Our home-automation customers want to switch existing wall lights from a phone without rewiring. We need a small stick-on, rechargeable button pusher that sits beside a rocker switch and works it.

1. From one fixed position it must turn the switch both on and off, by Bluetooth from a phone or by a touch on the device.
2. The rocker is at least 40 mm long. It stands up to 5 mm above its plate and bottoms 2 mm above it. Its near edge is up to 7 mm from the device. Press at least 10 mm from its pivot, and no farther than 15 mm from the device's body. At rest, stay 5 mm clear of it.
3. Push with 0.8 kg at 3.7 V for the moment that the switch snaps over. If the output turns, it must give 0.157 N m. A press takes 1 s at most.
4. The body may cover 42 x 42 mm of the plate. Everything, in any position, stays within 45 mm wide, 55 mm deep and 42 mm high.
5. Mass: 45 g at most, since it hangs by its adhesive.
6. Users must be able to adapt it to other switch heights with one common hand tool and no spare parts.
7. It charges through an ordinary USB-C lead while in place, and runs four months on a charge at ten presses a day.
8. Life: 100,000 presses. A blocked switch must not overheat it.
9. Use is indoors, 0 to 40 °C, dry.
10. Volume: 100,000 a year. Factory cost aim: 6 US dollars, battery included.
11. We mould plastics and assemble by hand with screwdrivers. We have no machine tools for production parts, and our board tester can't run a motor through a driver chip.

# The design

**Pressing both ends from one place**

1. **A rocking arm.** A straight plunger presses one end only. A second plunger with its own motor and gear set would strain the 6 dollar aim. One cross arm on a turning stem presses one end each way and rests level between presses.

2. **Arm size and stroke.** The stem lies 17.5 mm above the plate, and each end block is centred 18.4 mm out. Level, a block's underside is 14.1 mm up, 9.1 mm above a 5 mm rocker. At 45° it comes down to 1.1 mm, so it bottoms a rocker at 2 mm. Between those heights it presses 15.8 to 13 mm from the pivot. The arm stands 8.3 to 13.3 mm ahead of the body.

3. **Torque and load cases.** The longest lever, with the arm level and touching at a block's outer corner, is 19.5 mm: 7.85 N x 19.5 mm = 153 N mm, so the 0.157 N m asked for governs. With the arm straight, a stall at full stroke is the worst pull on the mounting: the lever is then 11.9 mm, and 159 / 11.9 = 13.4 N.

**Getting 331:1 into a small cube**

4. **Motor and ratio.** A brushed 10 x 8 x 12 mm motor gives 0.905 N mm at stall. Five spur stages and the stem's journals, at 90% each, call for 157 / (0.905 x 0.5314) = 326:1. The teeth give 331:1, hence 0.159 N m and 25,000 / 331 = 75.5 rpm, or about 450°/s unloaded.

5. **Spur gears, not a worm.** A worm at about 40% in place of two spur stages at 81% would halve the torque to 0.079 N m. It would hold the arm unpowered, but a level arm carries no load.

6. **Five stages, not four.** Four need about 4.3:1 each. A 43-tooth last wheel at module 0.5 reaches 11.3 mm from the stem, and the board lies 8.4 mm above it. The 24-tooth sector reaches 6.55 mm.

7. **Teeth follow the load.** Modules rise from 0.25 to 0.5. At stall the sector carries 177 / 6.15 = 29 N on a 5 mm face, and the fourth wheel 82 / 5.4 = 15 N on 2.9 mm. The third and fourth gears are PA6-GF30. The first two and the stem with its sector are acetal, and the motor pinion is PA6. Moulded gears on bought dowel pins suit both the cost aim and a shop without machine tools.

8. **Frame and lid.** Both are PA6-GF30. The pins are pressed into the frame; two pegs locate the lid, which gives the pins room. The stem runs in plain bearings with 0.1 mm play. The front one takes about 48 N at stall, or at most 48 / (6.5 x 1.9) = 4 MPa on the length that the stop track leaves whole.

9. **Feet.** Two are on the frame and one on the lid, 10.9 mm farther forward. The arm's push puts 13.4 x 28.8 / 10.9 = 35 N on the front screw, and the board carries none of it.

**An arm that users can reset**

10. **Two halves on a serration.** A fixed arm would need spare arms for other switches. Here the outer half has a spigot with 24 teeth that runs through the inner half into the stem, so it sets in 15° steps, 45° up to 60° down. Ten turns of one M2 screw with a 1.5 mm key free 4 mm, enough for the 3.9 mm spigot. The teeth carry the torque, so it doesn't depend on how tight the screw is. Its shoulder stops on a brass insert, which spares the plastic.

**Where the cell and board go**

11. **Cell standing at the rear.** The 500 mAh pouch is 9 x 20 x 30 mm. Laid under the drive with its cushion it would lift everything by 10 mm, and an arm folded up and raised would reach 48 mm against the 42 allowed. Behind the drive it also fills the room through which the drive slides in.

12. **Board on top.** The 0.8 mm FR4 board carries the USB-C socket at the rear, 28 mm above the plate, so a lead plugs in with the device in place. Conductive foam links the board's touch detector to the cover. The motor bridge is made of separate transistors, which our tester can run.

13. **Sensing and limits.** A hollow potentiometer on the stem's tail gives absolute position. A press ends at 0.8 A, or when the stem has stood still for 0.1 s; no stroke is driven beyond 2 s. A resettable fuse backs this up. Hard stops lie at ±50°.

14. **Leads.** Five run to the drive and three to the cell, on plugs of different widths. None crosses a moving joint.

**Making**

- Shell, cover, arm halves: injection moulded ABS. The shell has 1.5 mm walls and 1° draft.
- Frame, lid, retainer: moulded PA6-GF30. Slides form the frame's upright screw holes and barbs, and the lid's foot hole.
- Stem: moulded acetal, cored from the front.
- Motor pinion and compound gears: three-plate moulds. Each compound gear has three gates sunk in wells, so that their scars don't rub.
- Arm screw: cold headed stainless steel with a rolled thread.
- Pads and cushions: die cut foam.
- Board: etched, placed and reflowed.
- Bought: motor, potentiometer, cell, dowels, insert, connectors, ready-crimped leads, switch and eight thread-forming screws.

**Assembly and service**

1. Press the pinion on the motor, and set the insert in the stem.
2. Press four pins and the motor into the frame. Drop in the second, first, third and fourth gears, then the stem; grease them.
3. Screw on the lid, then fit the potentiometer and its retainer.
4. Lower the drive into the back of the shell, slide it forward 10.3 mm so that the stem passes its hole, and screw its feet from below.
5. Stick in the cushions and cell. Screw down the board, and plug in both leads.
6. Stick the touch foam into the cover and snap the cover on; fit the arm and its screw.
7. Stick on the mounting pad, which hides the feet's screws.

The cover prises off at the port, which gives access to the board and, once that is unscrewed, to the cell. Taking out the drive costs a new mounting pad.

**Check against the brief**

1. On and off from one position: met, by a turn each way. Bluetooth and touch: to be tested.
2. Rocker: met. Presses land 13 to 15.8 mm from the pivot and at most about 14 mm from the body; rest clearance is 9.1 mm.
3. Push: 159 / 19.5 = 8.2 N at the longest lever, against 7.85 N. Torque: 0.159 N m against 0.157. Neither is shown yet at 3.7 V: the margin is thin and rests on assumed efficiencies, so they are to be tested on a built drive before release. If it falls short, it needs a stronger motor or a higher ratio. At 3.4 V the push falls to 7.5 N at that lever. Time: 45° at the controlled 90°/s takes 0.5 s; to be tested under load.
4. Size: met. The body is 37 x 35 mm. The whole is 40.8 mm wide as the arm swings, 48.3 deep (52.3 with the outer half drawn out to reset it), and 37.9 high with the outer half folded up and raised.
5. Mass: estimated at 36 g; to be weighed.
6. Adjustment: met, with one hex key, in 15° steps; the inner half is reset with the screw right out. At 60° down the block rests 1.4 mm below the mounting face, so that setting suits only recessed buttons.
7. Charging in place: met by the port's position. Four months: 500 mAh / 2,880 h allows 174 µA on average. Ten presses a day, each 0.5 s out and 0.5 s back, take 93 µA of it even at 0.8 A throughout; standby drain is to be tested.
8. Life: to be tested. Running onto a hard switch, the tooth roots see an estimated 51 MPa in the sector and 65 in the fourth wheel, against about 65 and 70 for 100,000 presses. Blocked switch: to be tested.
9. Temperature: to be tested. The charger watches the cell's thermistor. There are no seals, as dry rooms allow.
10. Cost: not costed. One motor, moulded gears, plain bearings and screw assembly serve it. Volume: not shown. Part prices, mould cavities and assembly minutes at 100,000 a year have to be worked out before release.
11. Shop limits: met for machining and the board tester, but not for screwdrivers alone: the pins and pinion need a press, and the insert and leads a hot iron. Before release the bench must gain a hand press and a soldering iron with a tip for inserts and a heat control, turned down for the acetal stem, which gives off formaldehyde at soldering heat; the buyer must agree to both tools, since their price and minutes count toward the 6 dollars. No piece needs machining here; the arm screw, board and foam pieces are made outside.

**Weak spots still open**

- There is no slip clutch, so a hard knock on the arm can strip a tooth. Either the stem and its sector must be parted by a clutch, or the buyer must be asked to take the risk.
- There is no brake; only friction and the motor's cogging hold the arm. Whether they keep it 5 mm off the rocker is to be tested; if not, the controller must level it again.
- At a full-stroke stall with the arm straight, the 28 mm square pad sees a peak of 13.4/784 + (13.4 x 28.3 + 159)/3,659 = 0.16 MPa in tension. Its hold on painted or textured plates is to be tested. With the outer half set 60° down the lever is 7.4 mm at most, and a stall pulls 159 / 7.4 = 21 N or more; a lower current limit for every setting below straight has to be worked out.

design.py (build123d, millimetres) builds the pieces and their assembly, and ends with product, the parts list, where each made piece names the folder of its shop programs. Its other words: bodies: what moves as one, the first standing still; joins: how the copies of a body hold; joints: a tree, each at 0 in the pose drawn; after: joints that move first; holds_by: the pair that keeps a setting, or hand, or load; couples: gears, screws, belts and cables; cables: drawn only; order: each copy with the way it comes from, and how far; show: about six seconds of the product at work; stands: false if it is held, hung or bolted down; mounted: what a wall, door or bench holds; comes_out: pulls right out; yearly: how many are made in a year; spec: the ratings, loads, sizes and flows of such a product; turn: leaves its place by turning; drives: what moves each axis; tools: tool points with their payload. Part 1 of 2:

FILE: design.py
"""Smart button pusher: a stick-on cube whose cross arm rocks to press either end of a wall switch."""

import math

from build123d import *


# ---- Body: a rounded cube cut flat on six sides. Heights count from the stem's axis.
WIDTH, DEPTH, HEIGHT = 37, 35, 31  # 33 high on its pad
WALL, DRAFT = 1.5, 1
CORNER_R, CORNER_IN = 9, 7.7  # radius of the rounded edges, and how far their centres lie inside the flats
WITNESS = 0.1  # step where the corners begin to lean in
PANEL_RISE, PANEL_BAND = 0.15, 3.3
SEAM_Z = 11.8
STEM_HOLE_D = 7.3
PAD_SIDE, PAD_T, PAD_R = 28, 2, 4
ROOM_R, FLOOR_R, CEILING_R = 5, 3.2, 2
LIP_T, LIP_H, LIP_GAP = 1.2, 1.2, 0.08
LOOP_X, LOOP_Y, LOOP_W, LOOP_T, LOOP_BAR, LOOP_SLOT = 14.65, 2.8, 3.6, 1, 1.6, 1  # the cover's two snap loops
CATCH_Z, CATCH_ANGLE, BARB, BARB_W, BARB_H, BARB_PLAY = 4.6, 35, 0.5, 1.2, 1.9, 0.25  # the frame's barbs that they catch on
RIB_T, RIB_DRAFT, RIB_TOP = 0.95, 0.5, -3
FRONT_RIB_X, SIDE_RIB_Y = 9, -8
PORT_W, PORT_H, TONGUE_W = 9.2, 3.4, 11.4  # opening for the USB-C socket
PINHOLE_X, PINHOLE_D, PINHOLE_RISE = 8.4, 2, 0.7  # on the left for a pin to press the pairing switch, on the right for the lamps
AXIS_Z = PAD_T + HEIGHT / 2
TOP_Z = HEIGHT / 2 - PANEL_RISE
PARTING_Z = TOP_Z - CORNER_IN
FLOOR_Z, CEILING_Z = WALL - HEIGHT / 2, HEIGHT / 2 - WALL

# ---- Stem and arm. Drive pieces have z along the stem, forward from the body's middle, and y up.
STEM_D, STEM_OUT = 6.5, 8.3
ARM_SPAN, ARM_T, HUB_D, NECK_H = 40.4, 5, 6.7, 2.6
BLOCK_W, BLOCK_H, BLOCK_R, NECK_R, ARM_EDGE_R = 3.6, 6.8, 0.7, 0.3, 0.2
SHOULDER_GAP, SHOULDER_TIP_ABOVE, SHOULDER_TIP_BELOW = 0.15, 1.7, 2.1
HEAD_BORE_D, HEAD_BORE_H = 4.3, 1.7
HEAD_D, HEAD_H, HEAD_RIM_H, HEAD_CROWN_D, HEX_KEY, HEX_H = 3.8, 1.5, 1, 2.2, 1.5, 1  # the arm screw's domed head, for a 1.5 mm key
SHANK_D, ARM_HOLE_D, ARM_SQUEEZE = 2.7, 2.8, 0.02  # its shank bottoms on the insert when the head has squeezed the arms so far
THREAD_D, THREAD_L, SCREW_PITCH, RELIEF_D, RELIEF_L = 2, 5.2, 0.4, 1.5, 0.6  # M2
FINE_DRAFT = 0.5
SPLINE_TEETH, SPLINE_H, SPLINE_PLAY, SPLINE_LEAD = 24, 0.2, 0.03, 0.2  # serration as on a servo horn
SPLINE_D, STEM_SPLINE_L = 5, 1.4  # over the teeth at the spigot's root, and how far it enters the stem
ARM_POCKET_X, ARM_POCKET_W, ARM_POCKET_H = (5.6, 12), (2.6, 1.1), 3.6  # coring in the arm's back
ARM_Z = DEPTH / 2 + STEM_OUT
LAP_Z, HEAD_Z = ARM_T / 2, ARM_T - HEAD_BORE_H
TIP_X = (ARM_SPAN - BLOCK_W) / 2
STROKE = 45  # each way; takes a block of the straight arm from 14 mm down to 1 mm above the mounting face
FOLD_UP, FOLD_DOWN, LOOSEN_TURNS = 45, 60, 10  # the hand-set fold, and the turns that free its serration

# ---- Gear train, from the motor to the stem: module, pinion teeth, wheel teeth
STAGES = ((0.25, 10, 43), (0.3, 10, 33), (0.3, 10, 36), (0.4, 10, 27), (0.5, 10, 24))  # 331:1
STAGE_ANGLES = (68, 12, 352, 293, 176)  # the way from each wheel to its pinion
PRESSURE_ANGLE, SHIFT, PINION_ADDENDUM, WHEEL_ADDENDUM = 20, 0.45, 0.85, 1.1  # the last three in modules
WHEEL_SHIFTS = (-SHIFT, -SHIFT, -SHIFT, -SHIFT, 0)  # the sector keeps its full root
ROOT_GAP, THINNING = 0.25, 0.15  # in modules; the backlash comes off the pinions
WHEEL_Z = ((10.8, 12.2), (0.4, 1.4), (1.7, 3.8), (4.1, 7), (7.3, 12.3))  # back and front face of each wheel
SECTOR_TEETH = 7
SECOND_GEAR_END = 6.2  # the face that meets its keeper
PIN_D, OUTPUT_PIN_D, PIN_L, PIN_Z, GEAR_PLAY = 1, 1.2, 15, -1.6, 0.05  # hardened and ground pins
THRUST_D, THRUST_H, END_PLAY, GEAR_HUB_D = 3.2, 0.1, 0.1, 3.85
GATES, GATE_R, WELL_D, WELL_H = 3, 3, 1.3, 0.4  # wells in each wheel's web that keep its gate scars below the face
LUG_W, LUG_R, LUG_H = 3, 5.3, 1
SECTOR_POCKET_R, SECTOR_POCKET_ANGLE, SECTOR_POCKET_D, SECTOR_POCKET_H = 3.6, 20, 1.5, 3.4
SHOULDER_Z, NECK_D, TAIL_D, KEY_D, KEY_FLAT, KEY_L = 1.7, 4.4, 3, 2.5, 2, 2.8
KEY_PLAY, CRUSH_D, CRUSH = 0.1, 0.6, 0.05  # a rib on the tail squeezes its flat against the potentiometer's
STEM_CORE_D, STEM_CORE_Z = 2.4, 3.4
INSERT_D, INSERT_L, INSERT_GRIP = 3, 5, 0.02  # M2 heat-set insert for a 3.0 hole, which is 0.4 under its knurls
INSERT_Z = ARM_Z - STEM_SPLINE_L - END_PLAY
SHANK_L = ARM_Z + HEAD_Z - INSERT_Z - ARM_SQUEEZE

# ---- Drive frame and lid
FRAME_W, FRAME_TOP, FRAME_BOTTOM, FRAME_WALL = 31.6, 8.2, -13.8, 0.9
FRAME_TOP_R, FRAME_BOTTOM_R = 2, 6.8
UPRIGHT_R, INSIDE_R, ROOT_R = 0.6, 0.45, 0.3  # inside corners: the gear room's upright ones, those along its floors, and those of pin bosses and motor seat
SHUT_OFF = 3  # lean of the openings through which core and cavity meet
BACK_Z, LID_Z, LID_T, LID_CHAMFER, LID_SEAT = -0.8, 12.4, 1.8, 1.3, 1
JOURNAL_PLAY, BEARING_D, BEARING_L, REAR_BEARING_D = 0.1, 9.1, 2.9, 4.8
PIN_BOSS_D, PIN_BOSS_Z, PIN_GRIP, PIN_PLAY, WHEEL_GAP = 2.8, -2.4, 0.01, 0.03, 0.3
PIN_SLOT, PIN_ROOMS = 0.3, (0.25, 0.15, 0.15)  # in the lid: the first pin's travel in its slot, and the room round the other three
STOP_ANGLE = 50  # where the lug meets the ends of its track in the lid
KEEPER_D, KEEPER_DROP, KEEPER_RING_D, KEEPER_RING_H, POST_D = 1.4, 1.45, 2.3, 0.3, 2.6  # the lid's posts that keep the second and third gear in their tracks
PINION_RELIEF_D, GATE_TRACK_W, GATE_RELIEF_H = 3.4, 1.6, 0.5  # in the lid, over the gate scars of the motor pinion and the first gear
LID_SCREWS = ((-12.6, -10.2), (4.4, 5.5))
LID_RIB_L, LID_RIB_H = 16, 1  # keeps the frame's bottom wall from bowing in
PEG_X, PEG_Y, PEG_D, PEG_H, PEG_SLOT, PEG_BOSS_R = 13.9, 6.3, 1.4, 1.4, 0.3, 1.55
SCREW_D, PAN_L, SUNK_L, SCREW_HEAD_D, SCREW_HEAD_H = 1.7, 4, 5, 3.2, 1.4  # thread-forming screws
PILOT_D, CLEAR_D, BOSS_D, BOSS_H, BOSS_PAD_D, LEAD_IN = 1.35, 1.9, 3.6, 4, 3.2, 0.3
PAN_PILOT_L, SUNK_PILOT_L = 3.8, 4.4
BOARD_SCREW_X, BOSS_Z = 12, 0.6
BOSS_TIES = (2, 2, 2, 0)  # fill the slits beside the two board bosses and the left foot's
REAR_FOOT_X, REAR_FOOT_Z, FRONT_FOOT_X, FRONT_FOOT_Z = 8.2, -0.5, -2.1, 10.4  # three feet: two on the frame, one on the lid
GEAR_FLOOR_Z = BACK_Z + FRAME_WALL

# ---- Motor and potentiometer
CAN_D, CAN_FLATS, CAN_L, CAN_WALL, CAN_GRIP, CAN_SEAT = 10, 8, 12, 1.2, 0.04, 3
CRADLE_GAP_W = 4  # at the floor; the cradle is open toward the first gear's hub
BUSH_D, BUSH_H, SHAFT_D, SHAFT_FLAT, SHAFT_GRIP = 4, 0.6, 1, 0.8, 0.01
TAG_Y, TAG_W, TAG_T, TAG_L = 3.4, 1.2, 0.25, 1.1
MOTOR_Z, MOTOR_PLATE_T = 9.5, 1
MOTOR_RPM, MOTOR_STALL, MOTOR_OHMS = 25000, 0.000905, 3.9  # from 3.7 V through the 0.7 ohm of fuse, bridge and shunt; stall in N m
STAGE_EFFICIENCY, JOURNAL_EFFICIENCY = 0.9, 0.9  # greased
POT_D, POT_T, POT_TAB_W, POT_TAB_Y, POT_HUB_D, POT_FLOAT = 8, 2.2, 4.8, 5.9, 4, 0.15
POT_LEG_Y, POT_LEG_PITCH, POT_LEG_W, POT_LEG_L = 5, 1.4, 0.6, 0.8
RETAINER_SCREW, RETAINER_T, RETAINER_W, RETAINER_EYE_D = LID_SCREWS[1], 1.3, 2.8, 4.8
FINGER_R, FINGER_D, RETAINER_SPIGOT = 2.2, 2, 0.6
RETAINER_Z = BACK_Z - POT_T - END_PLAY / 2

# ---- Cell, board and leads
CELL_L, CELL_T, CELL_H, CELL_R, TERRACE_L, CELL_X = 30, 9, 20, 1.5, 3, -1  # 902030 pouch, over its protection board
GUARD_H, GUARD_W, GUARD_T = 14, 2.4, 1.2  # its protection board
CUSHION_L, CUSHION_W, CUSHION_T, CUSHION_PITCH = 22, 7, 1, 8  # under the cell, over it, and twice behind it
BOARD_W, BOARD_FRONT, BOARD_REAR, BOARD_T, BOARD_R, BOARD_Z = 30.4, -15.2, 15.8, 0.8, 4.5, 8.4
DRIVE_SLOT, CELL_SLOT, SLOT_R = (10.5, 1.8, 8.8), (-10.5, 1.8, 7.4), 0.6  # notches that pass the plugs: inner end, front and rear edge
USB_W, USB_H, USB_L, USB_MOUTH, USB_Y = 8.94, 3.16, 6.8, (8.34, 2.56, 6.2), 14  # USB Type-C receptacle, far enough out for a plug's overmould to clear the case
USB_TAB_W, USB_TAB_L, USB_TAB_GAP = 10, 0.4, 0.15  # the board's tab under the receptacle's front stakes, and its room in the shell's wall
SH_PITCH, SH_H, SH_L, SH_MOUTH, SH_PLUG_OUT, SH_PLUG_IN, SH_GRIP = 1, 2.9, 4.25, 2.6, 2, 3, 0.03  # JST SH
DRIVE_WAYS, DRIVE_SOCKET, CELL_WAYS, CELL_SOCKET = 5, (7.2, 4.8), 3, (-7.2, 4.6)
SWITCH_BODY, SWITCH_KNOB, SWITCH_Y = (3, 2.5, 1.2), (1.7, 0.7, 0.8), 13.6
TOUCH_AT, TOUCH_D, TOUCH_T, TOUCH_SINK = (0, 1.8), 6, 6.5, 0.6  # foam at its free height, squeezed to 4.8 between board and cover
CUP_BORE, CUP_WALL, CUP_H = 6.4, 0.9, 3.6  # the cover's cup that holds the foam
WIRE_D, WIRE_BEND, WIRE_STEP, GUARD_PAD_PITCH = 0.55, 1.8, 0.8, 3  # 30 AWG
HANG_X, HANG_Z, POT_LEAD_Y, MOTOR_LEAD_Y = 12.6, -5.5, 3.5, 4.4  # where the leads' service loops turn, beside and behind the drive
BOARD_TOP = BOARD_Z + BOARD_T
PORT_Z = BOARD_TOP + USB_H / 2

ON_BASE = (Align.CENTER, Align.CENTER, Align.MIN)
UNDER_BASE = (Align.CENTER, Align.CENTER, Align.MAX)


def slope(degrees):
    return math.tan(math.radians(degrees))


def polar(radius, degrees):
    return Vector(radius, 0).rotate(Axis.Z, degrees)


def flat_x(z):
    """How far the drafted side flats stand from the middle at height z."""
    return WIDTH / 2 - (SEAM_Z - z) * slope(DRAFT)


def flat_y(z):
    return DEPTH / 2 - (SEAM_Z - z) * slope(DRAFT)


def involute(radians):
    return math.tan(radians) - radians


def centre_distance(stage):
    """Grows beyond the pitch radii where the two shifts don't cancel."""
    (module, pinion, wheel), alpha = STAGES[stage], math.radians(PRESSURE_ANGLE)
    wanted, working = involute(alpha) + 2 * (SHIFT + WHEEL_SHIFTS[stage]) * math.tan(alpha) / (pinion + wheel), alpha
    for _ in range(5):
        working -= (involute(working) - wanted) / math.tan(working) ** 2
    return module * (pinion + wheel) / 2 * math.cos(alpha) / math.cos(working)


def lay_out_train():
    """Centre and tooth phase of the motor pinion, the four compound gears and the stem."""
    centres, phases = [Vector(0, 0)], [STAGE_ANGLES[-1]]
    for stage in reversed(range(len(STAGES))):
        (_, pinion, wheel), angle = STAGES[stage], STAGE_ANGLES[stage]
        centres.insert(0, centres[0] + polar(centre_distance(stage), angle))
        phases.insert(0, (angle + 180 + (wheel * (angle - phases[0]) - 180) / pinion) % (360 / pinion))
    return centres, phases


CENTRES, PHASES = lay_out_train()
PINS = tuple(zip(CENTRES[1:5], (PIN_D, PIN_D, PIN_D, OUTPUT_PIN_D)))
RATIO = math.prod(wheel / pinion for _, pinion, wheel in STAGES)
MOTOR_SEAT = Location(CENTRES[0], STAGE_ANGLES[0])
FEET = ((-REAR_FOOT_X, REAR_FOOT_Z), (REAR_FOOT_X, REAR_FOOT_Z), (FRONT_FOOT_X, FRONT_FOOT_Z))
CELL_Z = FLOOR_Z + CUSHION_T + CELL_H / 2
CELL_Y = flat_y(CELL_Z) - WALL - CUSHION_T - CELL_T / 2


# ---- Shared shapes


def between_flats(low, high, inset=0):
    """The drafted block that the four side flats bound."""
    with BuildPart() as block:
        with BuildSketch(Plane.XY.offset(low)):
            Rectangle(2 * (flat_x(low) - inset), 2 * (flat_y(low) - inset))
        with BuildSketch(Plane.XY.offset(high)):
            Rectangle(2 * (flat_x(high) - inset), 2 * (flat_y(high) - inset))
        loft(ruled=True)
    return block.part


def skin(radius, low, high):
    """The body's outside from one height to another."""
    beyond = radius - CORNER_IN
    with BuildPart() as die:
        add(between_flats(-HEIGHT / 2 - beyond, TOP_Z + beyond, -beyond))
        fillet(die.edges(), radius)
        add(between_flats(low, high), mode=Mode.INTERSECT)
    return die.part


def room(grow=0):
    """The hollow of the shell."""
    low = FLOOR_Z - grow
    with BuildPart() as hollow:
        with BuildSketch(Plane.XY.offset(low)):
            RectangleRounded(2 * (flat_x(low) - WALL + grow), 2 * (flat_y(low) - WALL + grow), ROOM_R + grow)
        extrude(amount=HEIGHT, taper=-DRAFT)
        fillet(hollow.edges().group_by(Axis.Z)[0], FLOOR_R + grow)
    return hollow.part


def rim_outline(inset):
    """The shell's mouth, drawn in by inset."""
    radius = ROOM_R + (SEAM_Z - FLOOR_Z) * slope(DRAFT)
    with BuildSketch(Plane.XY.offset(SEAM_Z)) as outline:
        RectangleRounded(WIDTH - 2 * (WALL + inset), DEPTH - 2 * (WALL + inset), radius - inset)
    return outline.sketch


def tooth_angle(module, teeth, shift, radius):
    """Half of what an involute tooth spans at a radius, in degrees."""
    alpha = math.radians(PRESSURE_ANGLE)
    at = math.acos(min(module * teeth / 2 * math.cos(alpha) / radius, 1))
    half = (math.pi / 2 + 2 * shift * math.tan(alpha) - (THINNING if shift > 0 else 0)) / teeth
    return math.degrees(half + involute(alpha) - involute(at))


def tip_radius(module, teeth, shift):
    return module * (teeth / 2 + shift + (PINION_ADDENDUM if shift > 0 else WHEEL_ADDENDUM))


def root_radii(module, teeth, shift):
    """The floor of a tooth gap, and where its arc meets the flanks. A wheel's is a full round, tangent to them; a pinion's stays flatter, to pass the wheel's broad tips."""
    root = module * (teeth / 2 + shift - (WHEEL_ADDENDUM if shift > 0 else PINION_ADDENDUM))
    floor = root - ROOT_GAP * module
    if shift > 0:
        return floor, root
    for _ in range(10):
        lean = math.acos(min(module * teeth / 2 * math.cos(math.radians(PRESSURE_ANGLE)) / root, 1))
        half_gap = math.radians(180 / teeth - tooth_angle(module, teeth, shift, root))
        root = floor * math.cos(lean + half_gap) / (math.cos(lean) - math.sin(half_gap))
    return floor, root


def gear_outline(module, teeth, shift, z, kept=None, first=0):
    """Involute teeth with round roots at height z, the first at the angle given; a sector if only some are kept."""
    (floor, root), tip = root_radii(module, teeth, shift), tip_radius(module, teeth, shift)
    start = max(root, module * teeth / 2 * math.cos(math.radians(PRESSURE_ANGLE)))
    radii = [start + (tip - start) * k / 4 for k in range(5)]
    flank = [(r, tooth_angle(module, teeth, shift, r)) for r in radii]
    foot, land, pitch = flank[0][1], flank[-1][1], 360 / teeth
    with BuildLine() as tooth:
        for side in (-1, 1):
            Spline([polar(r, side * half) for r, half in flank])
            if start > root:
                Line(polar(root, side * foot), polar(start, side * foot))
        ThreePointArc(polar(tip, -land), polar(tip, 0), polar(tip, land))
    with BuildLine() as gap:
        ThreePointArc(polar(root, foot), polar(floor, pitch / 2), polar(root, pitch - foot))
    turns = [Rotation(0, 0, first + k * pitch) for k in range(kept or teeth)]
    with BuildSketch(Plane.XY.offset(z)) as outline:
        with BuildLine():
            add([turn * edge for turn in turns for edge in tooth.edges()])
            add([turn * gap.edge() for turn in (turns[:-1] if kept else turns)])
            if kept:
                Polyline(polar(root, first + (kept - 1) * pitch + foot), (0, 0), polar(root, first - foot))
        make_face()
    return outline.sketch


def pinion_outline(stage, z):
    module, pinion, _ = STAGES[stage]
    return gear_outline(module, pinion, SHIFT, z)


def wheel_outline(stage):
    module, _, wheel = STAGES[stage]
    return gear_outline(module, wheel, WHEEL_SHIFTS[stage], WHEEL_Z[stage][0])


def wheel_tip(stage):
    module, _, wheel = STAGES[stage]
    return tip_radius(module, wheel, WHEEL_SHIFTS[stage])


def serration(diameter, z):
    """A ring of V teeth with short lands at height z; diameter is the size over them."""
    pitch, tip = 360 / SPLINE_TEETH, diameter / 2
    tooth = ((tip - SPLINE_H, -0.42), (tip, -0.08), (tip, 0.08), (tip - SPLINE_H, 0.42))
    with BuildSketch(Plane.XY.offset(z)) as outline:
        Polygon([polar(radius, (k + share) * pitch) for k in range(SPLINE_TEETH) for radius, share in tooth], align=None)
    return outline.sketch


def spigot_d(z):
    """Over the teeth of the outer arm's drafted spigot, at a height in the arm."""
    return SPLINE_D - 2 * (LAP_Z - z) * slope(DRAFT)


def serration_mouth(diameter):
    """The lead-in of a serrated bore, down from z = 0."""
    with BuildPart() as mouth:
        Cone(diameter / 2 - SPLINE_H - END_PLAY / 2, diameter / 2 + END_PLAY / 2, SPLINE_LEAD, align=UNDER_BASE)
    return mouth.part


def can_outline(grow=0):
    """The motor's can, with its flats across x."""
    with BuildSketch() as outline:
        Circle(CAN_D / 2 + grow)
        Rectangle(CAN_FLATS + 2 * grow, 2 * CAN_D, mode=Mode.INTERSECT)
    return outline.sketch


def flatted(diameter, flat, z, grow=0):
    """A round with one flat at height z; flat is the size across it."""
    with BuildSketch(Plane.XY.offset(z)) as outline:
        Circle(diameter / 2 + grow)
        with Locations((0, flat - diameter / 2)):
            Rectangle(2 * diameter, diameter, align=(Align.CENTER, Align.MIN), mode=Mode.SUBTRACT)
    return outline.sketch


def frame_outline(inset=0):
    with BuildSketch(Plane.XY.offset(LID_Z)) as outline:
        with Locations((0, (FRAME_TOP + FRAME_BOTTOM) / 2)):
            Rectangle(FRAME_W - 2 * inset, FRAME_TOP - FRAME_BOTTOM - 2 * inset)
        fillet(outline.vertices().group_by(Axis.Y)[0], FRAME_BOTTOM_R - inset)
        fillet(outline.vertices().group_by(Axis.Y)[-1], FRAME_TOP_R - inset)
    return outline.sketch


def pilot_hole(depth):
    """A screw's pilot with its lead-in, down from z = 0."""
    with BuildPart() as hole:
        Cylinder(PILOT_D / 2, depth, align=UNDER_BASE)
        Cone(PILOT_D / 2, PILOT_D / 2 + LEAD_IN, LEAD_IN, align=UNDER_BASE)
    return hole.part


# ---- Case


def make_shell():
    with BuildPart() as shell:
        add(skin(CORNER_R, -HEIGHT / 2, PARTING_Z))
        add(skin(CORNER_R - WITNESS, PARTING_Z, SEAM_Z))
        add(room(), mode=Mode.SUBTRACT)
        # Ribs that stop and guide the drive; the walls round the cell stay smooth
        with BuildPart(mode=Mode.PRIVATE) as ribs:
            with BuildSketch(Plane.XY.offset(RIB_TOP)):
                with Locations([(side * FRONT_RIB_X, -LID_Z - LID_T - END_PLAY) for side in (-1, 1)]):
                    Rectangle(RIB_T, 2 * WALL, align=(Align.CENTER, Align.MAX))
                with Locations([Location((side * (FRAME_W / 2 + END_PLAY), SIDE_RIB_Y), 90 - side * 90) for side in (-1, 1)]):
                    Rectangle(2 * WALL, RIB_T, align=(Align.MIN, Align.CENTER))
            extrude(amount=FLOOR_Z - RIB_TOP, taper=-RIB_DRAFT)
            add(room(WALL / 5), mode=Mode.INTERSECT)
        add(ribs.part)
        with BuildSketch(Plane.XZ):
            Circle(STEM_HOLE_D / 2)
        extrude(amount=DEPTH, mode=Mode.SUBTRACT)
        # Lower half of the port, which carries the socket, then the pairing hole and the lamp hole
        with BuildSketch(Plane.XZ):
            with Locations((0, PORT_Z)):
                SlotOverall(PORT_W, PORT_H)
                Rectangle(TONGUE_W + 2 * LIP_GAP, PORT_H, align=(Align.CENTER, Align.MIN))
            with Locations([(side * PINHOLE_X, BOARD_TOP + PINHOLE_RISE) for side in (-1, 1)]):
                Circle(PINHOLE_D / 2)
        extrude(amount=-DEPTH, mode=Mode.SUBTRACT)
        # A relief inside the port, down which the board's tab passes
        with BuildSketch(Plane.XY.offset(BOARD_Z - LEAD_IN)):
            with Locations((0, BOARD_REAR + USB_TAB_L + USB_TAB_GAP)):
                RectangleRounded(TONGUE_W, WALL, ROOT_R, align=(Align.CENTER, Align.MAX))
        extrude(amount=PORT_Z - BOARD_Z + LEAD_IN, taper=-DRAFT, mode=Mode.SUBTRACT)
        # Countersunk holes under the mounting pad
        with Locations([Location((x, -z, -HEIGHT / 2), (180, 0, 0)) for x, z in FEET]):
            CounterSinkHole(CLEAR_D / 2, SCREW_HEAD_D / 2 + END_PLAY, WALL, 90)
    return shell.part


def make_cover():
    with BuildPart() as cover:
        add(skin(CORNER_R - WITNESS, SEAM_Z, TOP_Z))
        with BuildSketch(Plane.XY.offset(TOP_Z)):
            RectangleRounded(2 * (flat_x(PARTING_Z) - PANEL_BAND), 2 * (flat_y(PARTING_Z) - PANEL_BAND), CORNER_IN - PANEL_BAND)
        extrude(amount=PANEL_RISE, taper=10)
        # Locating lip, and the tongue that closes the port
        extrude(rim_outline(LIP_GAP), amount=-LIP_H, taper=DRAFT)
        chamfer(cover.edges().group_by(Axis.Z)[0], LEAD_IN)
        with BuildPart(mode=Mode.PRIVATE) as tongue:
            add(between_flats(PORT_Z + LIP_GAP, SEAM_Z))
            with Locations((0, DEPTH / 2 - WALL - LIP_T / 2, 0)):
                Box(TONGUE_W, 2 * WALL, HEIGHT, align=(Align.CENTER, Align.MIN, Align.CENTER), mode=Mode.INTERSECT)
        add(tongue.part)
        with BuildPart(mode=Mode.PRIVATE) as hollow:
            extrude(rim_outline(LIP_GAP + LIP_T), amount=CEILING_Z - SEAM_Z, taper=DRAFT)
            fillet(hollow.edges().group_by(Axis.Z)[-1], CEILING_R)
            extrude(rim_outline(LIP_GAP + LIP_T), amount=-PORT_H, taper=-DRAFT)
        add(hollow.part, mode=Mode.SUBTRACT)
        with BuildSketch(Plane.XZ):
            with Locations((0, PORT_Z)):
                SlotOverall(PORT_W, PORT_H)
        extrude(amount=-DEPTH, mode=Mode.SUBTRACT)
        # Two snap loops, freed from the lip, that reach past the board to the drive frame
        with Locations((0, LOOP_Y, SEAM_Z)):
            Box(WIDTH, LOOP_W + 2 * LOOP_SLOT, 2 * LIP_H, align=UNDER_BASE, mode=Mode.SUBTRACT)
        with BuildSketch(Plane.XY.offset(CATCH_Z - LOOP_BAR)):
            with Locations([(side * (LOOP_X + LOOP_T / 2), LOOP_Y) for side in (-1, 1)]):
                Rectangle(LOOP_T, LOOP_W)
        extrude(amount=CEILING_Z - CATCH_Z + LOOP_BAR, taper=-FINE_DRAFT)
        chamfer(cover.edges().group_by(Axis.Z)[0].filter_by(Axis.Y), LEAD_IN)
        with Locations((0, LOOP_Y, CATCH_Z)):
            Box(WIDTH, BARB_W + 2 * BARB_PLAY, BARB_H + BARB_PLAY, align=ON_BASE, mode=Mode.SUBTRACT)
        # A cup that holds the touch pad upright and away from the board's parts
        with BuildSketch(Plane.XY.offset(CEILING_Z)):
            with Locations(TOUCH_AT):
                Circle(CUP_BORE / 2 + CUP_WALL)
        extrude(amount=-CUP_H, taper=FINE_DRAFT)
        with Locations((*TOUCH_AT, CEILING_Z)):
            Cone(CUP_BORE / 2 + CUP_H * slope(FINE_DRAFT), CUP_BORE / 2, CUP_H, align=UNDER_BASE, mode=Mode.SUBTRACT)
        with Locations((*TOUCH_AT, CEILING_Z - CUP_H)):
            Cone(CUP_BORE / 2 + LEAD_IN, CUP_BORE / 2, LEAD_IN, align=ON_BASE, mode=Mode.SUBTRACT)
    return cover.part


def make_mounting_pad():
    with BuildPart() as pad:  # acrylic foam tape
        with BuildSketch():
            RectangleRounded(PAD_SIDE, PAD_SIDE, PAD_R)
        extrude(amount=PAD_T)
    return pad.part


# ---- Arm


def arm_pocket(grow=0):
    """The coring in an arm's back"""
    (near, far), (wide, narrow) = ARM_POCKET_X, ARM_POCKET_W
    with BuildPart() as pocket:
        with BuildSketch() as outline:
            Polygon((near - grow, -wide / 2 - grow), (far + grow, -narrow / 2 - grow), (far + grow, narrow / 2 + grow), (near - grow, wide / 2 + grow), align=None)
            fillet(outline.vertices(), 2 * ARM_EDGE_R)
        extrude(amount=ARM_POCKET_H + grow)
        draft(pocket.faces().filter_by(Axis.Z, reverse=True), Plane.XY, FINE_DRAFT)
    return pocket.part


def lap_cut(low, high, up):
    """The room for the other half's hub between two heights; up is the way along y that lies on top."""
    with BuildPart() as cut:
        with BuildSketch(Plane.XY.offset(low)):
            Circle(HUB_D / 2 + SHOULDER_GAP)
            with Locations((SHOULDER_TIP_ABOVE, up * HUB_D / 2), (SHOULDER_TIP_BELOW, -up * HUB_D / 2)):
                Rectangle(HUB_D, HUB_D, align=(Align.MAX, Align.CENTER))
        extrude(amount=high - low)
    return cut.part


def arm_blank(lap_low, lap_high, up):
    """One arm half along +x, cut back round the other half's hub between two heights."""
    neck = Vector(ARM_SPAN / 2 - BLOCK_W, NECK_H / 2)
    touch = polar(HUB_D / 2, math.degrees(math.atan2(neck.Y, neck.X) + math.acos(HUB_D / 2 / neck.length)))
    with BuildPart() as arm:
        with BuildSketch() as outline:
            Circle(HUB_D / 2)
            Polygon((touch.X, -touch.Y), (neck.X, -neck.Y), (neck.X, neck.Y), (touch.X, touch.Y), align=None)
            with Locations((TIP_X, 0)):
                RectangleRounded(BLOCK_W, BLOCK_H, BLOCK_R)
            fillet(outline.vertices().sort_by_distance((neck.X, 0, 0))[:2], NECK_R)
        extrude(amount=ARM_T)
        draft(arm.faces().filter_by(Axis.Z, reverse=True), Plane.XY, FINE_DRAFT)
        fillet(arm.edges().group_by(Axis.Z)[-1], ARM_EDGE_R)
        add(lap_cut(lap_low, lap_high, up), mode=Mode.SUBTRACT)
        add(arm_pocket(), mode=Mode.SUBTRACT)
    return arm.part


def make_inner_arm():
    with BuildPart() as arm:
        add(arm_blank(LAP_Z, ARM_T, 1))
        # Serrated right through, so that it grips either way round
        extrude(serration(SPLINE_D + SPLINE_PLAY, 0), amount=LAP_Z, mode=Mode.SUBTRACT)
        with Locations((0, 0, LAP_Z)):
            add(serration_mouth(SPLINE_D), mode=Mode.SUBTRACT)
    return arm.part


def make_outer_arm():
    with BuildPart() as arm:
        add(arm_blank(0, LAP_Z, -1))
        # A serrated spigot runs through the inner half into the stem, and drives both without the screw's help
        with BuildPart(mode=Mode.PRIVATE) as spigot:
            loft([serration(spigot_d(z), z) for z in (-STEM_SPLINE_L, LAP_Z)], ruled=True)
            with Locations((0, 0, -STEM_SPLINE_L)):
                Cone(SPLINE_D / 2 - SPLINE_H - END_PLAY, SPLINE_D / 2 + ARM_T, SPLINE_H + ARM_T, align=ON_BASE, mode=Mode.INTERSECT)
        add(spigot.part)
        with Locations((0, 0, ARM_T)):
            CounterBoreHole(ARM_HOLE_D / 2, HEAD_BORE_D / 2, HEAD_BORE_H, ARM_T + STEM_SPLINE_L)
        fillet(arm.faces().sort_by(Axis.Z)[-1].inner_wires()[0].edges(), ARM_EDGE_R)
    return arm.part


def screw_profile(shank, tip_chamfer):
    """The arm screw from its tip round to its head's rim, with this diameter for the thread; z = 0 is under the head."""
    tip = -SHANK_L - THREAD_L
    return [(0, tip), (shank / 2 - tip_chamfer, tip), (shank / 2, tip + tip_chamfer), (shank / 2, -SHANK_L), (SHANK_D / 2, -SHANK_L),
            (SHANK_D / 2, 0), (HEAD_D / 2, 0), (HEAD_D / 2, HEAD_RIM_H)]


def head_dome():
    with BuildLine() as dome:
        TangentArc((HEAD_CROWN_D / 2, HEAD_H), (HEAD_D / 2, HEAD_RIM_H), tangent=(4, -1))
    return dome.edge()


def make_arm_screw():
    """A shoulder screw: it tightens on the brass insert, so that no hand on the key can crush the arms or jack the insert out."""
    with BuildPart() as screw:
        with BuildSketch(Plane.XZ):
            with BuildLine():
                Polyline((HEAD_CROWN_D / 2, HEAD_H), (0, HEAD_H), *screw_profile(THREAD_D, SCREW_PITCH / 2))
                add(head_dome())
            make_face()
            with Locations((RELIEF_D / 2, -SHANK_L)):
                Rectangle(THREAD_D, RELIEF_L, align=(Align.MIN, Align.MAX), mode=Mode.SUBTRACT)
        revolve(axis=Axis.Z)
        with BuildSketch(Plane.XY.offset(HEAD_H)):
            RegularPolygon(HEX_KEY / 2, 6, major_radius=False)
        extrude(amount=-HEX_H, mode=Mode.SUBTRACT)
    return screw.part


def lug_outline(turn=0, grow=0):
    """The stop lug on the sector's front face, with the stem turned so far."""
    with BuildSketch() as outline:
        with Locations(Rotation(0, 0, STAGE_ANGLES[-1] + turn)):
            Rectangle(2 * LUG_R, LUG_W, align=(Align.MIN, Align.CENTER))
        Circle(LUG_R + grow, mode=Mode.INTERSECT)
    return outline.sketch


def make_stem():
    """The stem, moulded in one with the output sector, a stop lug and the potentiometer's tail."""
    module, _, teeth = STAGES[-1]
    back, front = WHEEL_Z[-1]
    journal_end = LID_Z + BEARING_L
    with BuildPart() as stem:
        with BuildSketch(Plane.XZ):
            Polygon((0, BACK_Z - END_PLAY / 2), (TAIL_D / 2 - END_PLAY, BACK_Z - END_PLAY / 2), (TAIL_D / 2, BACK_Z + END_PLAY), (TAIL_D / 2, SHOULDER_Z),
                    (NECK_D / 2 - (back - SHOULDER_Z) * slope(FINE_DRAFT), SHOULDER_Z), (NECK_D / 2, back),
                    (STEM_D / 2 - (front - back) * slope(FINE_DRAFT), back), (STEM_D / 2, front), (STEM_D / 2, journal_end),
                    (STEM_D / 2 - (ARM_Z - journal_end) * slope(FINE_DRAFT), ARM_Z), (0, ARM_Z), align=None)
        revolve(axis=Axis.Z)
        # Sector, lug, tail, serration and coring
        first = STAGE_ANGLES[-1] - (SECTOR_TEETH - 1) * 180 / teeth
        extrude(gear_outline(module, teeth, WHEEL_SHIFTS[-1], back, SECTOR_TEETH, first), amount=front - back, dir=(0, 0, 1))
        with Locations([polar(SECTOR_POCKET_R, STAGE_ANGLES[-1] + side * SECTOR_POCKET_ANGLE) + Vector(0, 0, back) for side in (-1, 1)]):
            Cone(SECTOR_POCKET_D / 2, SECTOR_POCKET_D / 2 - SECTOR_POCKET_H * slope(FINE_DRAFT), SECTOR_POCKET_H, align=ON_BASE, mode=Mode.SUBTRACT)
        with BuildSketch(Plane.XY.offset(front)):
            add(lug_outline())
        extrude(amount=LUG_H, taper=DRAFT)
        extrude(flatted(KEY_D, KEY_FLAT, BACK_Z, -KEY_PLAY / 2), amount=-KEY_L)
        chamfer(stem.edges().group_by(Axis.Z)[0], LEAD_IN)
        with Locations((0, (CRUSH_D - KEY_D) / 2 - CRUSH, BACK_Z)):
            Cylinder(CRUSH_D / 2, POT_T, align=UNDER_BASE)
        loft([serration(spigot_d(z - ARM_Z) + SPLINE_PLAY, z) for z in (INSERT_Z, ARM_Z)], ruled=True, mode=Mode.SUBTRACT)
        with Locations((0, 0, ARM_Z)):
            add(serration_mouth(spigot_d(0)), mode=Mode.SUBTRACT)
        with Locations((0, 0, INSERT_Z)):
            Cone((INSERT_D - INSERT_GRIP) / 2 - INSERT_L * slope(FINE_DRAFT), (INSERT_D - INSERT_GRIP) / 2, INSERT_L, align=UNDER_BASE, mode=Mode.SUBTRACT)
        with BuildSketch(Plane.XY.offset(INSERT_Z - INSERT_L)):
            Circle(STEM_CORE_D / 2)
        extrude(amount=STEM_CORE_Z - INSERT_Z + INSERT_L, taper=FINE_DRAFT, mode=Mode.SUBTRACT)
    return stem.part


# ---- Gears


def make_motor_pinion():
    back, front = WHEEL_Z[0][0] - 2 * LEAD_IN, WHEEL_Z[0][1]
    with BuildPart() as pinion:
        extrude(pinion_outline(0, back), amount=front - back, dir=(0, 0, 1))
        extrude(flatted(SHAFT_D, SHAFT_FLAT, back, -SHAFT_GRIP / 2), amount=front - back, mode=Mode.SUBTRACT)
        with Locations((0, 0, back)):
            Cone(SHAFT_D / 2 + END_PLAY, SHAFT_D / 4, 2 * LEAD_IN, align=ON_BASE, mode=Mode.SUBTRACT)
    return pinion.part


def bore_for_pin(pin, back, front):
    radius = (pin + GEAR_PLAY) / 2
    with BuildPart() as bore:
        with Locations((0, 0, back)):
            Cylinder(radius, front - back, align=ON_BASE)
            Cone(radius + END_PLAY, radius, LEAD_IN, align=ON_BASE)
    return bore.part


def gate_wells(face, inward):
    """Wells in a wheel's face, outside the ring that takes its thrust; inward is the way along z into the wheel."""
    with BuildPart() as wells:
        with BuildSketch(Plane.XY.offset(face)):
            with PolarLocations(GATE_R, GATES):
                Circle(WELL_D / 2)
        extrude(amount=inward * WELL_H)
    return wells.part


def make_first_gear():
    """The wheel runs at the front, ahead of the motor; a long hub leads back to its pinion."""
    back, front = WHEEL_Z[0]
    low, high = WHEEL_Z[1][0] - THRUST_H, WHEEL_Z[1][1] + LEAD_IN
    with BuildPart() as gear:
        extrude(wheel_outline(0), amount=front - back, dir=(0, 0, 1))
        with BuildSketch(Plane.XY.offset(high)):
            Circle(GEAR_HUB_D / 2)
        extrude(amount=back - high, taper=-FINE_DRAFT)
        extrude(pinion_outline(1, low), amount=high - low, dir=(0, 0, 1))
        with Locations((0, 0, front)):
            Cylinder(THRUST_D / 2, THRUST_H, align=ON_BASE)
        add(gate_wells(front, -1), mode=Mode.SUBTRACT)
        add(bore_for_pin(PIN_D, low, front + THRUST_H), mode=Mode.SUBTRACT)
    return gear.part


def compound_gear(stage, pin, ring_top=None):
    """A wheel with the next stage's pinion on its front, and perhaps a ring on that which meets its keeper."""
    (back, front), end = WHEEL_Z[stage], ring_top - KEEPER_RING_H if ring_top else WHEEL_Z[stage + 1][1]
    with BuildPart() as gear:
        extrude(wheel_outline(stage), amount=front - back, dir=(0, 0, 1))
        extrude(pinion_outline(stage + 1, front), amount=end - front, dir=(0, 0, 1))
        if ring_top:
            with Locations((0, 0, end)):
                Cylinder(KEEPER_RING_D / 2, KEEPER_RING_H, align=ON_BASE)
        add(gate_wells(back, 1), mode=Mode.SUBTRACT)
        add(bore_for_pin(pin, back, ring_top or end), mode=Mode.SUBTRACT)
    return gear.part


def make_second_gear():
    return compound_gear(1, PIN_D, SECOND_GEAR_END)


def make_third_gear():
    return compound_gear(2, PIN_D, WHEEL_Z[3][1] + KEEPER_RING_H)


def make_fourth_gear():
    return compound_gear(3, OUTPUT_PIN_D)


# ---- Frame and lid


def board_bosses():
    """Mouths of the two board screws, z pointing out of each."""
    return [Plane((side * BOARD_SCREW_X, BOARD_Z, BOSS_Z), x_dir=(1, 0, 0), z_dir=(0, 1, 0)) for side in (-1, 1)]


def foot_bosses():
    """Mouths of the frame's two foot screws and the lid's one."""
    return [Plane((x, FLOOR_Z, z), x_dir=(1, 0, 0), z_dir=(0, -1, 0)) for x, z in FEET]


def boss_outline(mouth, tie=0):
    """The block round an upright screw, seen along the stem; tie widens it toward the nearer side wall."""
    with BuildSketch() as outline:
        with Locations((mouth.origin.X + math.copysign(tie / 2, mouth.origin.X), mouth.origin.Y - mouth.z_dir.Y * (BOSS_H / 2 + LEAD_IN + END_PLAY))):
            RectangleRounded(BOSS_D + tie, BOSS_H, LEAD_IN)
    return outline.sketch


def cradle_outline():
    """One wall round the motor's can, tied to the right peg's boss."""
    with BuildSketch() as outline:
        with Locations(MOTOR_SEAT):
            add(can_outline())
        offset(amount=FRAME_WALL)
        with Locations((PEG_X, PEG_Y)):
            Rectangle(2 * PEG_BOSS_R, CAN_D / 2, align=(Align.CENTER, Align.MAX))
    return outline.sketch


def gear_room():
    """The frame's hollow, sunk step by step round the motor's cradle and the bosses, with its inside corners rounded."""
    blocks = [(boss_outline(mouth, tie), mouth.origin.Z + BOSS_D / 2) for mouth, tie in zip(board_bosses() + foot_bosses()[:2], BOSS_TIES)]
    standing = [(cradle_outline(), MOTOR_Z + MOTOR_PLATE_T), *blocks]
    with BuildPart() as hollow:
        for level in sorted({GEAR_FLOOR_Z, *(top for _, top in standing)}):
            with BuildPart() as step:
                with BuildSketch(Plane.XY.offset(LID_Z)):
                    add(frame_outline(FRAME_WALL).moved(Location((0, 0, -LID_Z))))
                    with Locations(Location(LID_SCREWS[0], 135), Location(LID_SCREWS[1])):
                        Circle(BOSS_D / 2, mode=Mode.SUBTRACT)
                        Rectangle(BOSS_D, BOSS_D, align=(Align.CENTER, Align.MIN), mode=Mode.SUBTRACT)
                    with Locations((-PEG_X - PEG_D, PEG_Y + PEG_D), (PEG_X + PEG_D - PEG_SLOT / 2, PEG_Y + PEG_D)):
                        RectangleRounded(2 * (PEG_D + PEG_BOSS_R), 2 * (PEG_D + PEG_BOSS_R), PEG_BOSS_R, mode=Mode.SUBTRACT)
                    for outline, top in standing:
                        if top > level:
                            add(outline, mode=Mode.SUBTRACT)
                    offset(amount=-UPRIGHT_R)
                    offset(amount=UPRIGHT_R)
                extrude(amount=level - LID_Z, taper=FINE_DRAFT)
                fillet(step.edges().group_by(Axis.Z)[0], INSIDE_R)
    return hollow.part


def cradle_gap():
    """Where the cradle leaves the can's flat bare; it widens toward the lid, and leans in over the can."""
    with BuildPart() as gap:
        with BuildSketch(Plane.XY.offset(GEAR_FLOOR_Z)):
            with Locations(MOTOR_SEAT * Location(((CAN_GRIP - CAN_FLATS) / 2, 0))):
                Rectangle(2 * FRAME_WALL, CRADLE_GAP_W, align=(Align.MAX, Align.CENTER))
        extrude(amount=LID_Z - GEAR_FLOOR_Z, taper=-SHUT_OFF)
    return gap.part


def foot_notch():
    """The way for the lid's foot through the frame's bottom wall."""
    low = FRONT_FOOT_Z - BOSS_D / 2 - END_PLAY
    with BuildPart() as notch:
        with BuildSketch(Plane.XY.offset(low)):
            with Locations((FRONT_FOOT_X, FRAME_BOTTOM)):
                Rectangle(BOSS_D + 2 * END_PLAY, BOSS_D)
        extrude(amount=LID_Z - low, taper=-SHUT_OFF)
    return notch.part

def make_frame():
    seats = [back - END_PLAY for back in (WHEEL_Z[1][0] - THRUST_H, WHEEL_Z[1][0], WHEEL_Z[2][0], WHEEL_Z[3][0])]
    with BuildPart() as frame:
        # A tub with an even wall round its back edge, the gear room, and the openings for the first gear's hub and the lid's foot
        extrude(frame_outline(), amount=BACK_Z - LID_Z, taper=FINE_DRAFT)
        fillet(frame.edges().group_by(Axis.Z)[0], INSIDE_R + FRAME_WALL)
        add(gear_room(), mode=Mode.SUBTRACT)
        add(cradle_gap(), mode=Mode.SUBTRACT)
        add(foot_notch(), mode=Mode.SUBTRACT)
        # Thrust pads and pin bosses; the stem's rear bearing is cut back for the second wheel
        with BuildSketch(Plane.XY.offset(GEAR_FLOOR_Z)):
            Circle(REAR_BEARING_D / 2)
            with Locations(CENTRES[2]):
                Circle(wheel_tip(1) + 3 * WHEEL_GAP, mode=Mode.SUBTRACT)
        extrude(amount=SHOULDER_Z - END_PLAY - GEAR_FLOOR_Z)
        for (place, pin), seat in zip(PINS, seats):
            with Locations(place + Vector(0, 0, PIN_BOSS_Z)):
                Cone(PIN_BOSS_D / 2 + LEAD_IN / 2, PIN_BOSS_D / 2 + LEAD_IN, BACK_Z - PIN_BOSS_Z, align=ON_BASE)
            with Locations(place + Vector(0, 0, GEAR_FLOOR_Z)):
                Cone(PIN_BOSS_D / 2 + (seat - GEAR_FLOOR_Z) * slope(FINE_DRAFT), PIN_BOSS_D / 2, seat - GEAR_FLOOR_Z, align=ON_BASE)
            with Locations(place + Vector(0, 0, seat)):
                CounterSinkHole((pin - PIN_GRIP) / 2, pin / 2 + END_PLAY, seat - PIN_Z, 60)
        # The two tall bosses carry the most load, and are rounded at the root
        roots = frame.edges().filter_by(GeomType.CIRCLE).filter_by_position(Axis.Z, GEAR_FLOOR_Z - END_PLAY / 2, GEAR_FLOOR_Z + END_PLAY / 2)
        fillet([roots.sort_by_distance(place)[0] for place in CENTRES[3:5]], ROOT_R)
        # On the back: a pocket in which the potentiometer floats with the stem, keyed by its tab; its rim locates the retainer
        with BuildSketch(Plane.XY.offset(BACK_Z)):
            Circle(POT_D / 2 + POT_FLOAT + FRAME_WALL)
            Rectangle(POT_TAB_W + 2 * FRAME_WALL, POT_TAB_Y, align=(Align.CENTER, Align.MIN))
            with Locations(RETAINER_SCREW):
                Circle(BOSS_D / 2)
            Circle(POT_D / 2 + POT_FLOAT, mode=Mode.SUBTRACT)
            Rectangle(POT_TAB_W + PIN_PLAY, 2 * POT_TAB_Y, align=(Align.CENTER, Align.MIN), mode=Mode.SUBTRACT)
            with Locations((CENTRES[0].X - CAN_D / 2 - LEAD_IN, CENTRES[0].Y)):
                Rectangle(CAN_D / 2, CAN_D / 2, mode=Mode.SUBTRACT)
        extrude(amount=RETAINER_Z - BACK_Z)
        with BuildSketch(Plane.XY.offset(RETAINER_Z)):
            Circle(POT_D / 2 + POT_FLOAT + FRAME_WALL)
            Circle(POT_D / 2 + POT_FLOAT, mode=Mode.SUBTRACT)
            with Locations((0, -POT_D / 2 + FRAME_WALL), (-POT_D / 2 + FRAME_WALL, POT_D / 2 - FRAME_WALL)):
                Rectangle(2 * POT_D, 2 * POT_D, align=(Align.MIN, Align.MIN), mode=Mode.SUBTRACT)
        extrude(amount=-RETAINER_SPIGOT)
        with Locations(Location((*RETAINER_SCREW, RETAINER_Z), (180, 0, 0))):
            add(pilot_hole(SUNK_PILOT_L), mode=Mode.SUBTRACT)
        # Bosses for the board and the rear feet
        for mouth, depth in zip(board_bosses() + foot_bosses()[:2], (PAN_PILOT_L, PAN_PILOT_L, SUNK_PILOT_L, SUNK_PILOT_L)):
            with BuildSketch(Plane.XY.offset(mouth.origin.Z)):
                add(boss_outline(mouth))
            extrude(amount=BOSS_D / 2, both=True)
            with Locations(mouth):
                Cylinder(BOSS_PAD_D / 2, BOSS_H / 2, align=UNDER_BASE)
                add(pilot_hole(depth), mode=Mode.SUBTRACT)
        # Barbs for the cover, each on a post: ramped underneath, so that it can be prised off at the port
        root, tip, shoulder = BOARD_SCREW_X + BOSS_PAD_D / 2, LOOP_X + BARB, CATCH_Z + BARB * slope(CATCH_ANGLE)
        with BuildSketch(Plane.XY.offset(BOSS_Z - BOSS_D / 2)):
            with Locations([(side * (root - BOSS_PAD_D / 4), CATCH_Z + BARB_H / 2) for side in (-1, 1)]):
                Rectangle(BOSS_PAD_D / 2, BARB_H)
        extrude(amount=BOSS_D / 2 - BOSS_Z - LOOP_Y - BARB_W / 2)
        with BuildSketch(Plane.XY.offset(-LOOP_Y)):
            Polygon((root, CATCH_Z), (LOOP_X, CATCH_Z), (tip, shoulder), (tip, shoulder + 2 * END_PLAY), (LOOP_X - END_PLAY, CATCH_Z + BARB_H), (root, CATCH_Z + BARB_H), align=None)
            mirror(about=Plane.YZ)
        extrude(amount=BARB_W / 2, both=True)
        # The motor's seat grips the front of its can
        with BuildPart(mode=Mode.SUBTRACT) as grip:
            with BuildSketch(Plane.XY.offset(MOTOR_Z)):
                with Locations(MOTOR_SEAT):
                    add(can_outline(-CAN_GRIP / 2))
            extrude(amount=-CAN_SEAT)
            fillet(grip.edges().group_by(Axis.Z)[-1], ROOT_R)
        with BuildSketch(Plane.XY.offset(MOTOR_Z - CAN_SEAT)):
            with Locations(MOTOR_SEAT):
                add(can_outline(-CAN_GRIP / 2))
        extrude(amount=RETAINER_Z - MOTOR_Z + CAN_SEAT, taper=-FINE_DRAFT, mode=Mode.SUBTRACT)
        with Locations(CENTRES[0] + Vector(0, 0, MOTOR_Z)):
            Cylinder((BUSH_D + PIN_PLAY) / 2, MOTOR_PLATE_T, align=ON_BASE, mode=Mode.SUBTRACT)
        with Locations((0, 0, SHOULDER_Z - END_PLAY)):
            CounterSinkHole((TAIL_D + JOURNAL_PLAY) / 2, (TAIL_D + JOURNAL_PLAY) / 2 + 2 * END_PLAY, SHOULDER_Z - END_PLAY - BACK_Z, 90)
        # Holes for the lid's screws and pegs; the right peg has a slot
        with Locations([(x, y, LID_Z) for x, y in LID_SCREWS]):
            add(pilot_hole(SUNK_L), mode=Mode.SUBTRACT)
        with Locations([(side * PEG_X, PEG_Y, LID_Z) for side in (-1, 1)]):
            CounterSinkHole((PEG_D + PIN_PLAY) / 2, PEG_D / 2 + LEAD_IN, 3 * PEG_H, 90)
        with BuildSketch(Plane.XY.offset(LID_Z)):
            with Locations((PEG_X, PEG_Y)):
                SlotCenterToCenter(PEG_SLOT, PEG_D + PIN_PLAY)
        extrude(amount=-3 * PEG_H, mode=Mode.SUBTRACT)
    return frame.part


def make_lid():
    foot = foot_bosses()[2]
    with BuildPart() as lid:
        extrude(frame_outline(), amount=LID_T)
        chamfer(lid.edges().group_by(Axis.Z)[-1], LID_CHAMFER)
        with Locations((0, 0, LID_Z)):
            Cylinder(BEARING_D / 2, BEARING_L, align=ON_BASE)
        # Two pegs, and a rib inside the frame's bottom wall
        with Locations([(side * PEG_X, PEG_Y, LID_Z) for side in (-1, 1)]):
            Cylinder(PEG_D / 2, PEG_H, align=UNDER_BASE)
        chamfer(lid.edges().group_by(Axis.Z)[0], LEAD_IN)
        with BuildSketch(Plane.XY.offset(LID_Z)):
            with Locations((0, FRAME_BOTTOM + FRAME_WALL + PIN_PLAY)):
                Rectangle(LID_RIB_L, FRAME_WALL + LEAD_IN, align=(Align.CENTER, Align.MIN))
        extrude(amount=-LID_RIB_H, taper=10)
        # The front foot takes the push from the bearing straight into the shell's floor
        with BuildSketch(Plane.XY.offset(LID_Z)):
            add(boss_outline(foot))
        extrude(amount=FRONT_FOOT_Z - BOSS_D / 2 - LID_Z, taper=FINE_DRAFT)
        with Locations(foot):
            Cylinder(BOSS_PAD_D / 2, BOSS_H / 2, align=UNDER_BASE)
            add(pilot_hole(SUNK_PILOT_L), mode=Mode.SUBTRACT)
        # Posts that reach down to the second gear and the third
        with BuildSketch(Plane.XY.offset(LID_Z)):
            with Locations((CENTRES[2].X, CENTRES[2].Y - KEEPER_DROP)):
                Circle(KEEPER_D / 2)
        extrude(amount=SECOND_GEAR_END + END_PLAY - LID_Z, taper=FINE_DRAFT)
        post_end = WHEEL_Z[3][1] + KEEPER_RING_H + END_PLAY
        with BuildSketch(Plane.XY.offset(LID_Z)):
            with Locations(CENTRES[3]):
                Circle(POST_D / 2)
        extrude(amount=post_end - LID_Z, taper=FINE_DRAFT)
        # The stem's bearing, and the lug's track, whose ends are the stops
        with Locations(Location((0, 0, LID_Z), (180, 0, 0))):
            CounterSinkHole((STEM_D + JOURNAL_PLAY) / 2, (STEM_D + JOURNAL_PLAY) / 2 + END_PLAY, BEARING_L, 40)
        with BuildSketch(Plane.XY.offset(LID_Z)):
            for share in (-1, -0.5, 0, 0.5, 1):
                add(lug_outline(share * STOP_ANGLE, WHEEL_GAP))
        extrude(amount=LUG_H, mode=Mode.SUBTRACT)
        # The pegs set the lid, so the pins get room. The first has a slot, square to its fine mesh with the motor, which keeps that centre distance
        hole_end = PIN_Z + PIN_L + 2 * END_PLAY
        for (place, pin), play, mouth in zip(PINS[1:], PIN_ROOMS, (LID_Z, post_end, LID_Z)):
            with Locations(Location((place.X, place.Y, mouth), (180, 0, 0))):
                CounterSinkHole((pin + play) / 2, pin / 2 + LEAD_IN, hole_end - mouth, 60)
        with BuildSketch(Plane.XY.offset(LID_Z)):
            with Locations(Location(CENTRES[1], STAGE_ANGLES[0] + 90)):
                SlotCenterToCenter(PIN_SLOT, PIN_D + PIN_PLAY)
        extrude(amount=hole_end - LID_Z, mode=Mode.SUBTRACT)
        chamfer(lid.edges(Select.LAST).group_by(Axis.Z)[0], LEAD_IN)
        # A ring that the first gear's gate scars run in, and a recess for the motor pinion's
        with BuildSketch(Plane.XY.offset(LID_Z)):
            with Locations(CENTRES[1]):
                Circle(GATE_R + GATE_TRACK_W / 2)
                Circle(GATE_R - GATE_TRACK_W / 2, mode=Mode.SUBTRACT)
            with Locations(CENTRES[0]):
                Circle(PINION_RELIEF_D / 2)
        extrude(amount=GATE_RELIEF_H, mode=Mode.SUBTRACT)
        with Locations([(x, y, LID_Z + LID_T) for x, y in LID_SCREWS]):
            CounterBoreHole(CLEAR_D / 2, BOSS_D / 2, LID_T - LID_SEAT, LID_T)
    return lid.part


def make_retainer():
    """Keeps the motor in its seat with a finger, and the potentiometer in its pocket with a ring."""
    screw, finger = Vector(RETAINER_SCREW), CENTRES[0] + polar(FINGER_R, STAGE_ANGLES[0])
    with BuildPart() as retainer:
        with BuildSketch(Plane.XY.offset(RETAINER_Z)):
            Circle(POT_D / 2 + POT_FLOAT - END_PLAY / 2)
            with Locations(screw):
                Circle(RETAINER_EYE_D / 2)
            for end in (Vector(0, 0), finger):
                SlotCenterPoint((screw + end) / 2, end, RETAINER_W)
        extrude(amount=-RETAINER_T)
        with Locations(finger + Vector(0, 0, RETAINER_Z)):
            Cylinder(FINGER_D / 2, MOTOR_Z - CAN_L - RETAINER_Z, align=ON_BASE)
        Cylinder(POT_D / 2 - RETAINER_T, CAN_L, mode=Mode.SUBTRACT)
        with Locations(Location((*RETAINER_SCREW, RETAINER_Z - RETAINER_T), (180, 0, 0))):
            CounterSinkHole(CLEAR_D / 2, SCREW_HEAD_D / 2 + END_PLAY, RETAINER_T, 90)
    return retainer.part


# ---- Board and foams


def board_outline():
    with BuildSketch() as outline:
        with Locations((0, (BOARD_FRONT + BOARD_REAR) / 2)):
            RectangleRounded(BOARD_W, BOARD_REAR - BOARD_FRONT, BOARD_R)
        with Locations((0, BOARD_REAR)):
            Trapezoid(USB_TAB_W + 2 * USB_TAB_L, USB_TAB_L, 45, align=(Align.CENTER, Align.MIN))
        fillet(outline.vertices().sort_by_distance((0, BOARD_REAR, 0))[:4], SLOT_R)
        for end, front, rear in (DRIVE_SLOT, CELL_SLOT):
            with Locations((end + math.copysign(BOARD_W / 2, end), (front + rear) / 2)):
                RectangleRounded(BOARD_W, rear - front, SLOT_R, mode=Mode.SUBTRACT)
        with Locations([(side * (LOOP_X - WHEEL_GAP + BOARD_W / 2), LOOP_Y) for side in (-1, 1)]):
            RectangleRounded(BOARD_W, LOOP_W + 2 * SLOT_R, SLOT_R, mode=Mode.SUBTRACT)
    return outline.sketch


def make_main_board():
    with BuildPart() as board:
        extrude(board_outline(), amount=BOARD_T)
        with Locations([(side * BOARD_SCREW_X, -BOSS_Z, BOARD_T) for side in (-1, 1)]):
            Hole(CLEAR_D / 2)
    return board.part


def make_cell_cushion():
    with BuildPart() as cushion:
        with BuildSketch():
            RectangleRounded(CUSHION_L, CUSHION_W, CUSHION_T)
        extrude(amount=CUSHION_T)
    return cushion.part


def make_touch_pad():
    with BuildPart() as pad:
        Cylinder(TOUCH_D / 2, TOUCH_T, align=ON_BASE)
    return pad.part


# ---- Bought parts


def make_insert():
    """Drawn at the size of its hole; the knurls that melt into the hole's wall are left off"""
    with BuildPart() as insert:
        Cylinder(INSERT_D / 2, INSERT_L, align=UNDER_BASE)
        Hole(THREAD_D / 2)
    return insert.part


def tapping_screw(length, profile, top):
    """A thread-forming screw with a cross recess, from the points of its head."""
    with BuildPart() as screw:
        with BuildSketch(Plane.XZ):
            Polygon((0, -length), (0.15, -length), (SCREW_D / 2, 1.36 - length), *profile, (0, top), align=None)
        revolve(axis=Axis.Z)
        with Locations((0, 0, top)):
            for turn in (0, 90):
                Box(1.5, 0.4, 0.6, rotation=(0, 0, turn), align=UNDER_BASE, mode=Mode.SUBTRACT)
    return screw.part


def make_pan_screw():
    head = SCREW_HEAD_D / 2
    return tapping_screw(PAN_L, [(SCREW_D / 2, 0), (head, 0), (head, 0.8), (1.1, SCREW_HEAD_H)], SCREW_HEAD_H)


def make_sunk_screw():
    head = SCREW_HEAD_D / 2
    return tapping_screw(SUNK_L, [(SCREW_D / 2, SCREW_D / 2 - head), (head, 0)], 0)


def ground_pin(diameter):
    with BuildPart() as pin:
        Cylinder(diameter / 2, PIN_L, align=ON_BASE)
        chamfer(pin.edges().filter_by(GeomType.CIRCLE), diameter / 10)
    return pin.part


def make_gear_pin():
    return ground_pin(PIN_D)


def make_output_pin():
    return ground_pin(OUTPUT_PIN_D)


def make_motor():
    """Can with its magnets, bushes and two solder tags; the front face is at z = 0."""
    with BuildPart() as motor:
        extrude(can_outline(), amount=-CAN_L)
        chamfer(motor.edges().group_by(Axis.Z)[-1], LEAD_IN)
        Cylinder(BUSH_D / 2, BUSH_H, align=ON_BASE)
        with Locations([(0, side * TAG_Y, -CAN_L) for side in (-1, 1)]):
            Box(TAG_W, TAG_T, TAG_L, align=UNDER_BASE)
        with Locations((0, 0, -CAN_WALL)):
            Cylinder(CAN_FLATS / 2 - CAN_WALL, CAN_L - 2 * CAN_WALL, align=UNDER_BASE, mode=Mode.SUBTRACT)
        with Locations((0, 0, BUSH_H)):
            Hole((SHAFT_D + PIN_PLAY) / 2, CAN_L)
    return motor.part


def make_motor_rotor():
    with BuildPart() as rotor:
        with Locations((0, 0, -CAN_WALL - END_PLAY)):
            Cylinder(CAN_FLATS / 2 - CAN_WALL - WHEEL_GAP, CAN_L - 2 * (CAN_WALL + END_PLAY), align=UNDER_BASE)
        with Locations((0, 0, WHEEL_Z[0][1] - MOTOR_Z)):
            Cylinder(SHAFT_D / 2, WHEEL_Z[0][1] - MOTOR_Z + CAN_L - BUSH_H - END_PLAY, align=UNDER_BASE)
        with Locations((0, SHAFT_FLAT - SHAFT_D / 2, BUSH_H)):
            Box(2 * SHAFT_D, SHAFT_D, CAN_L, align=(Align.CENTER, Align.MIN, Align.MIN), mode=Mode.SUBTRACT)
    return rotor.part
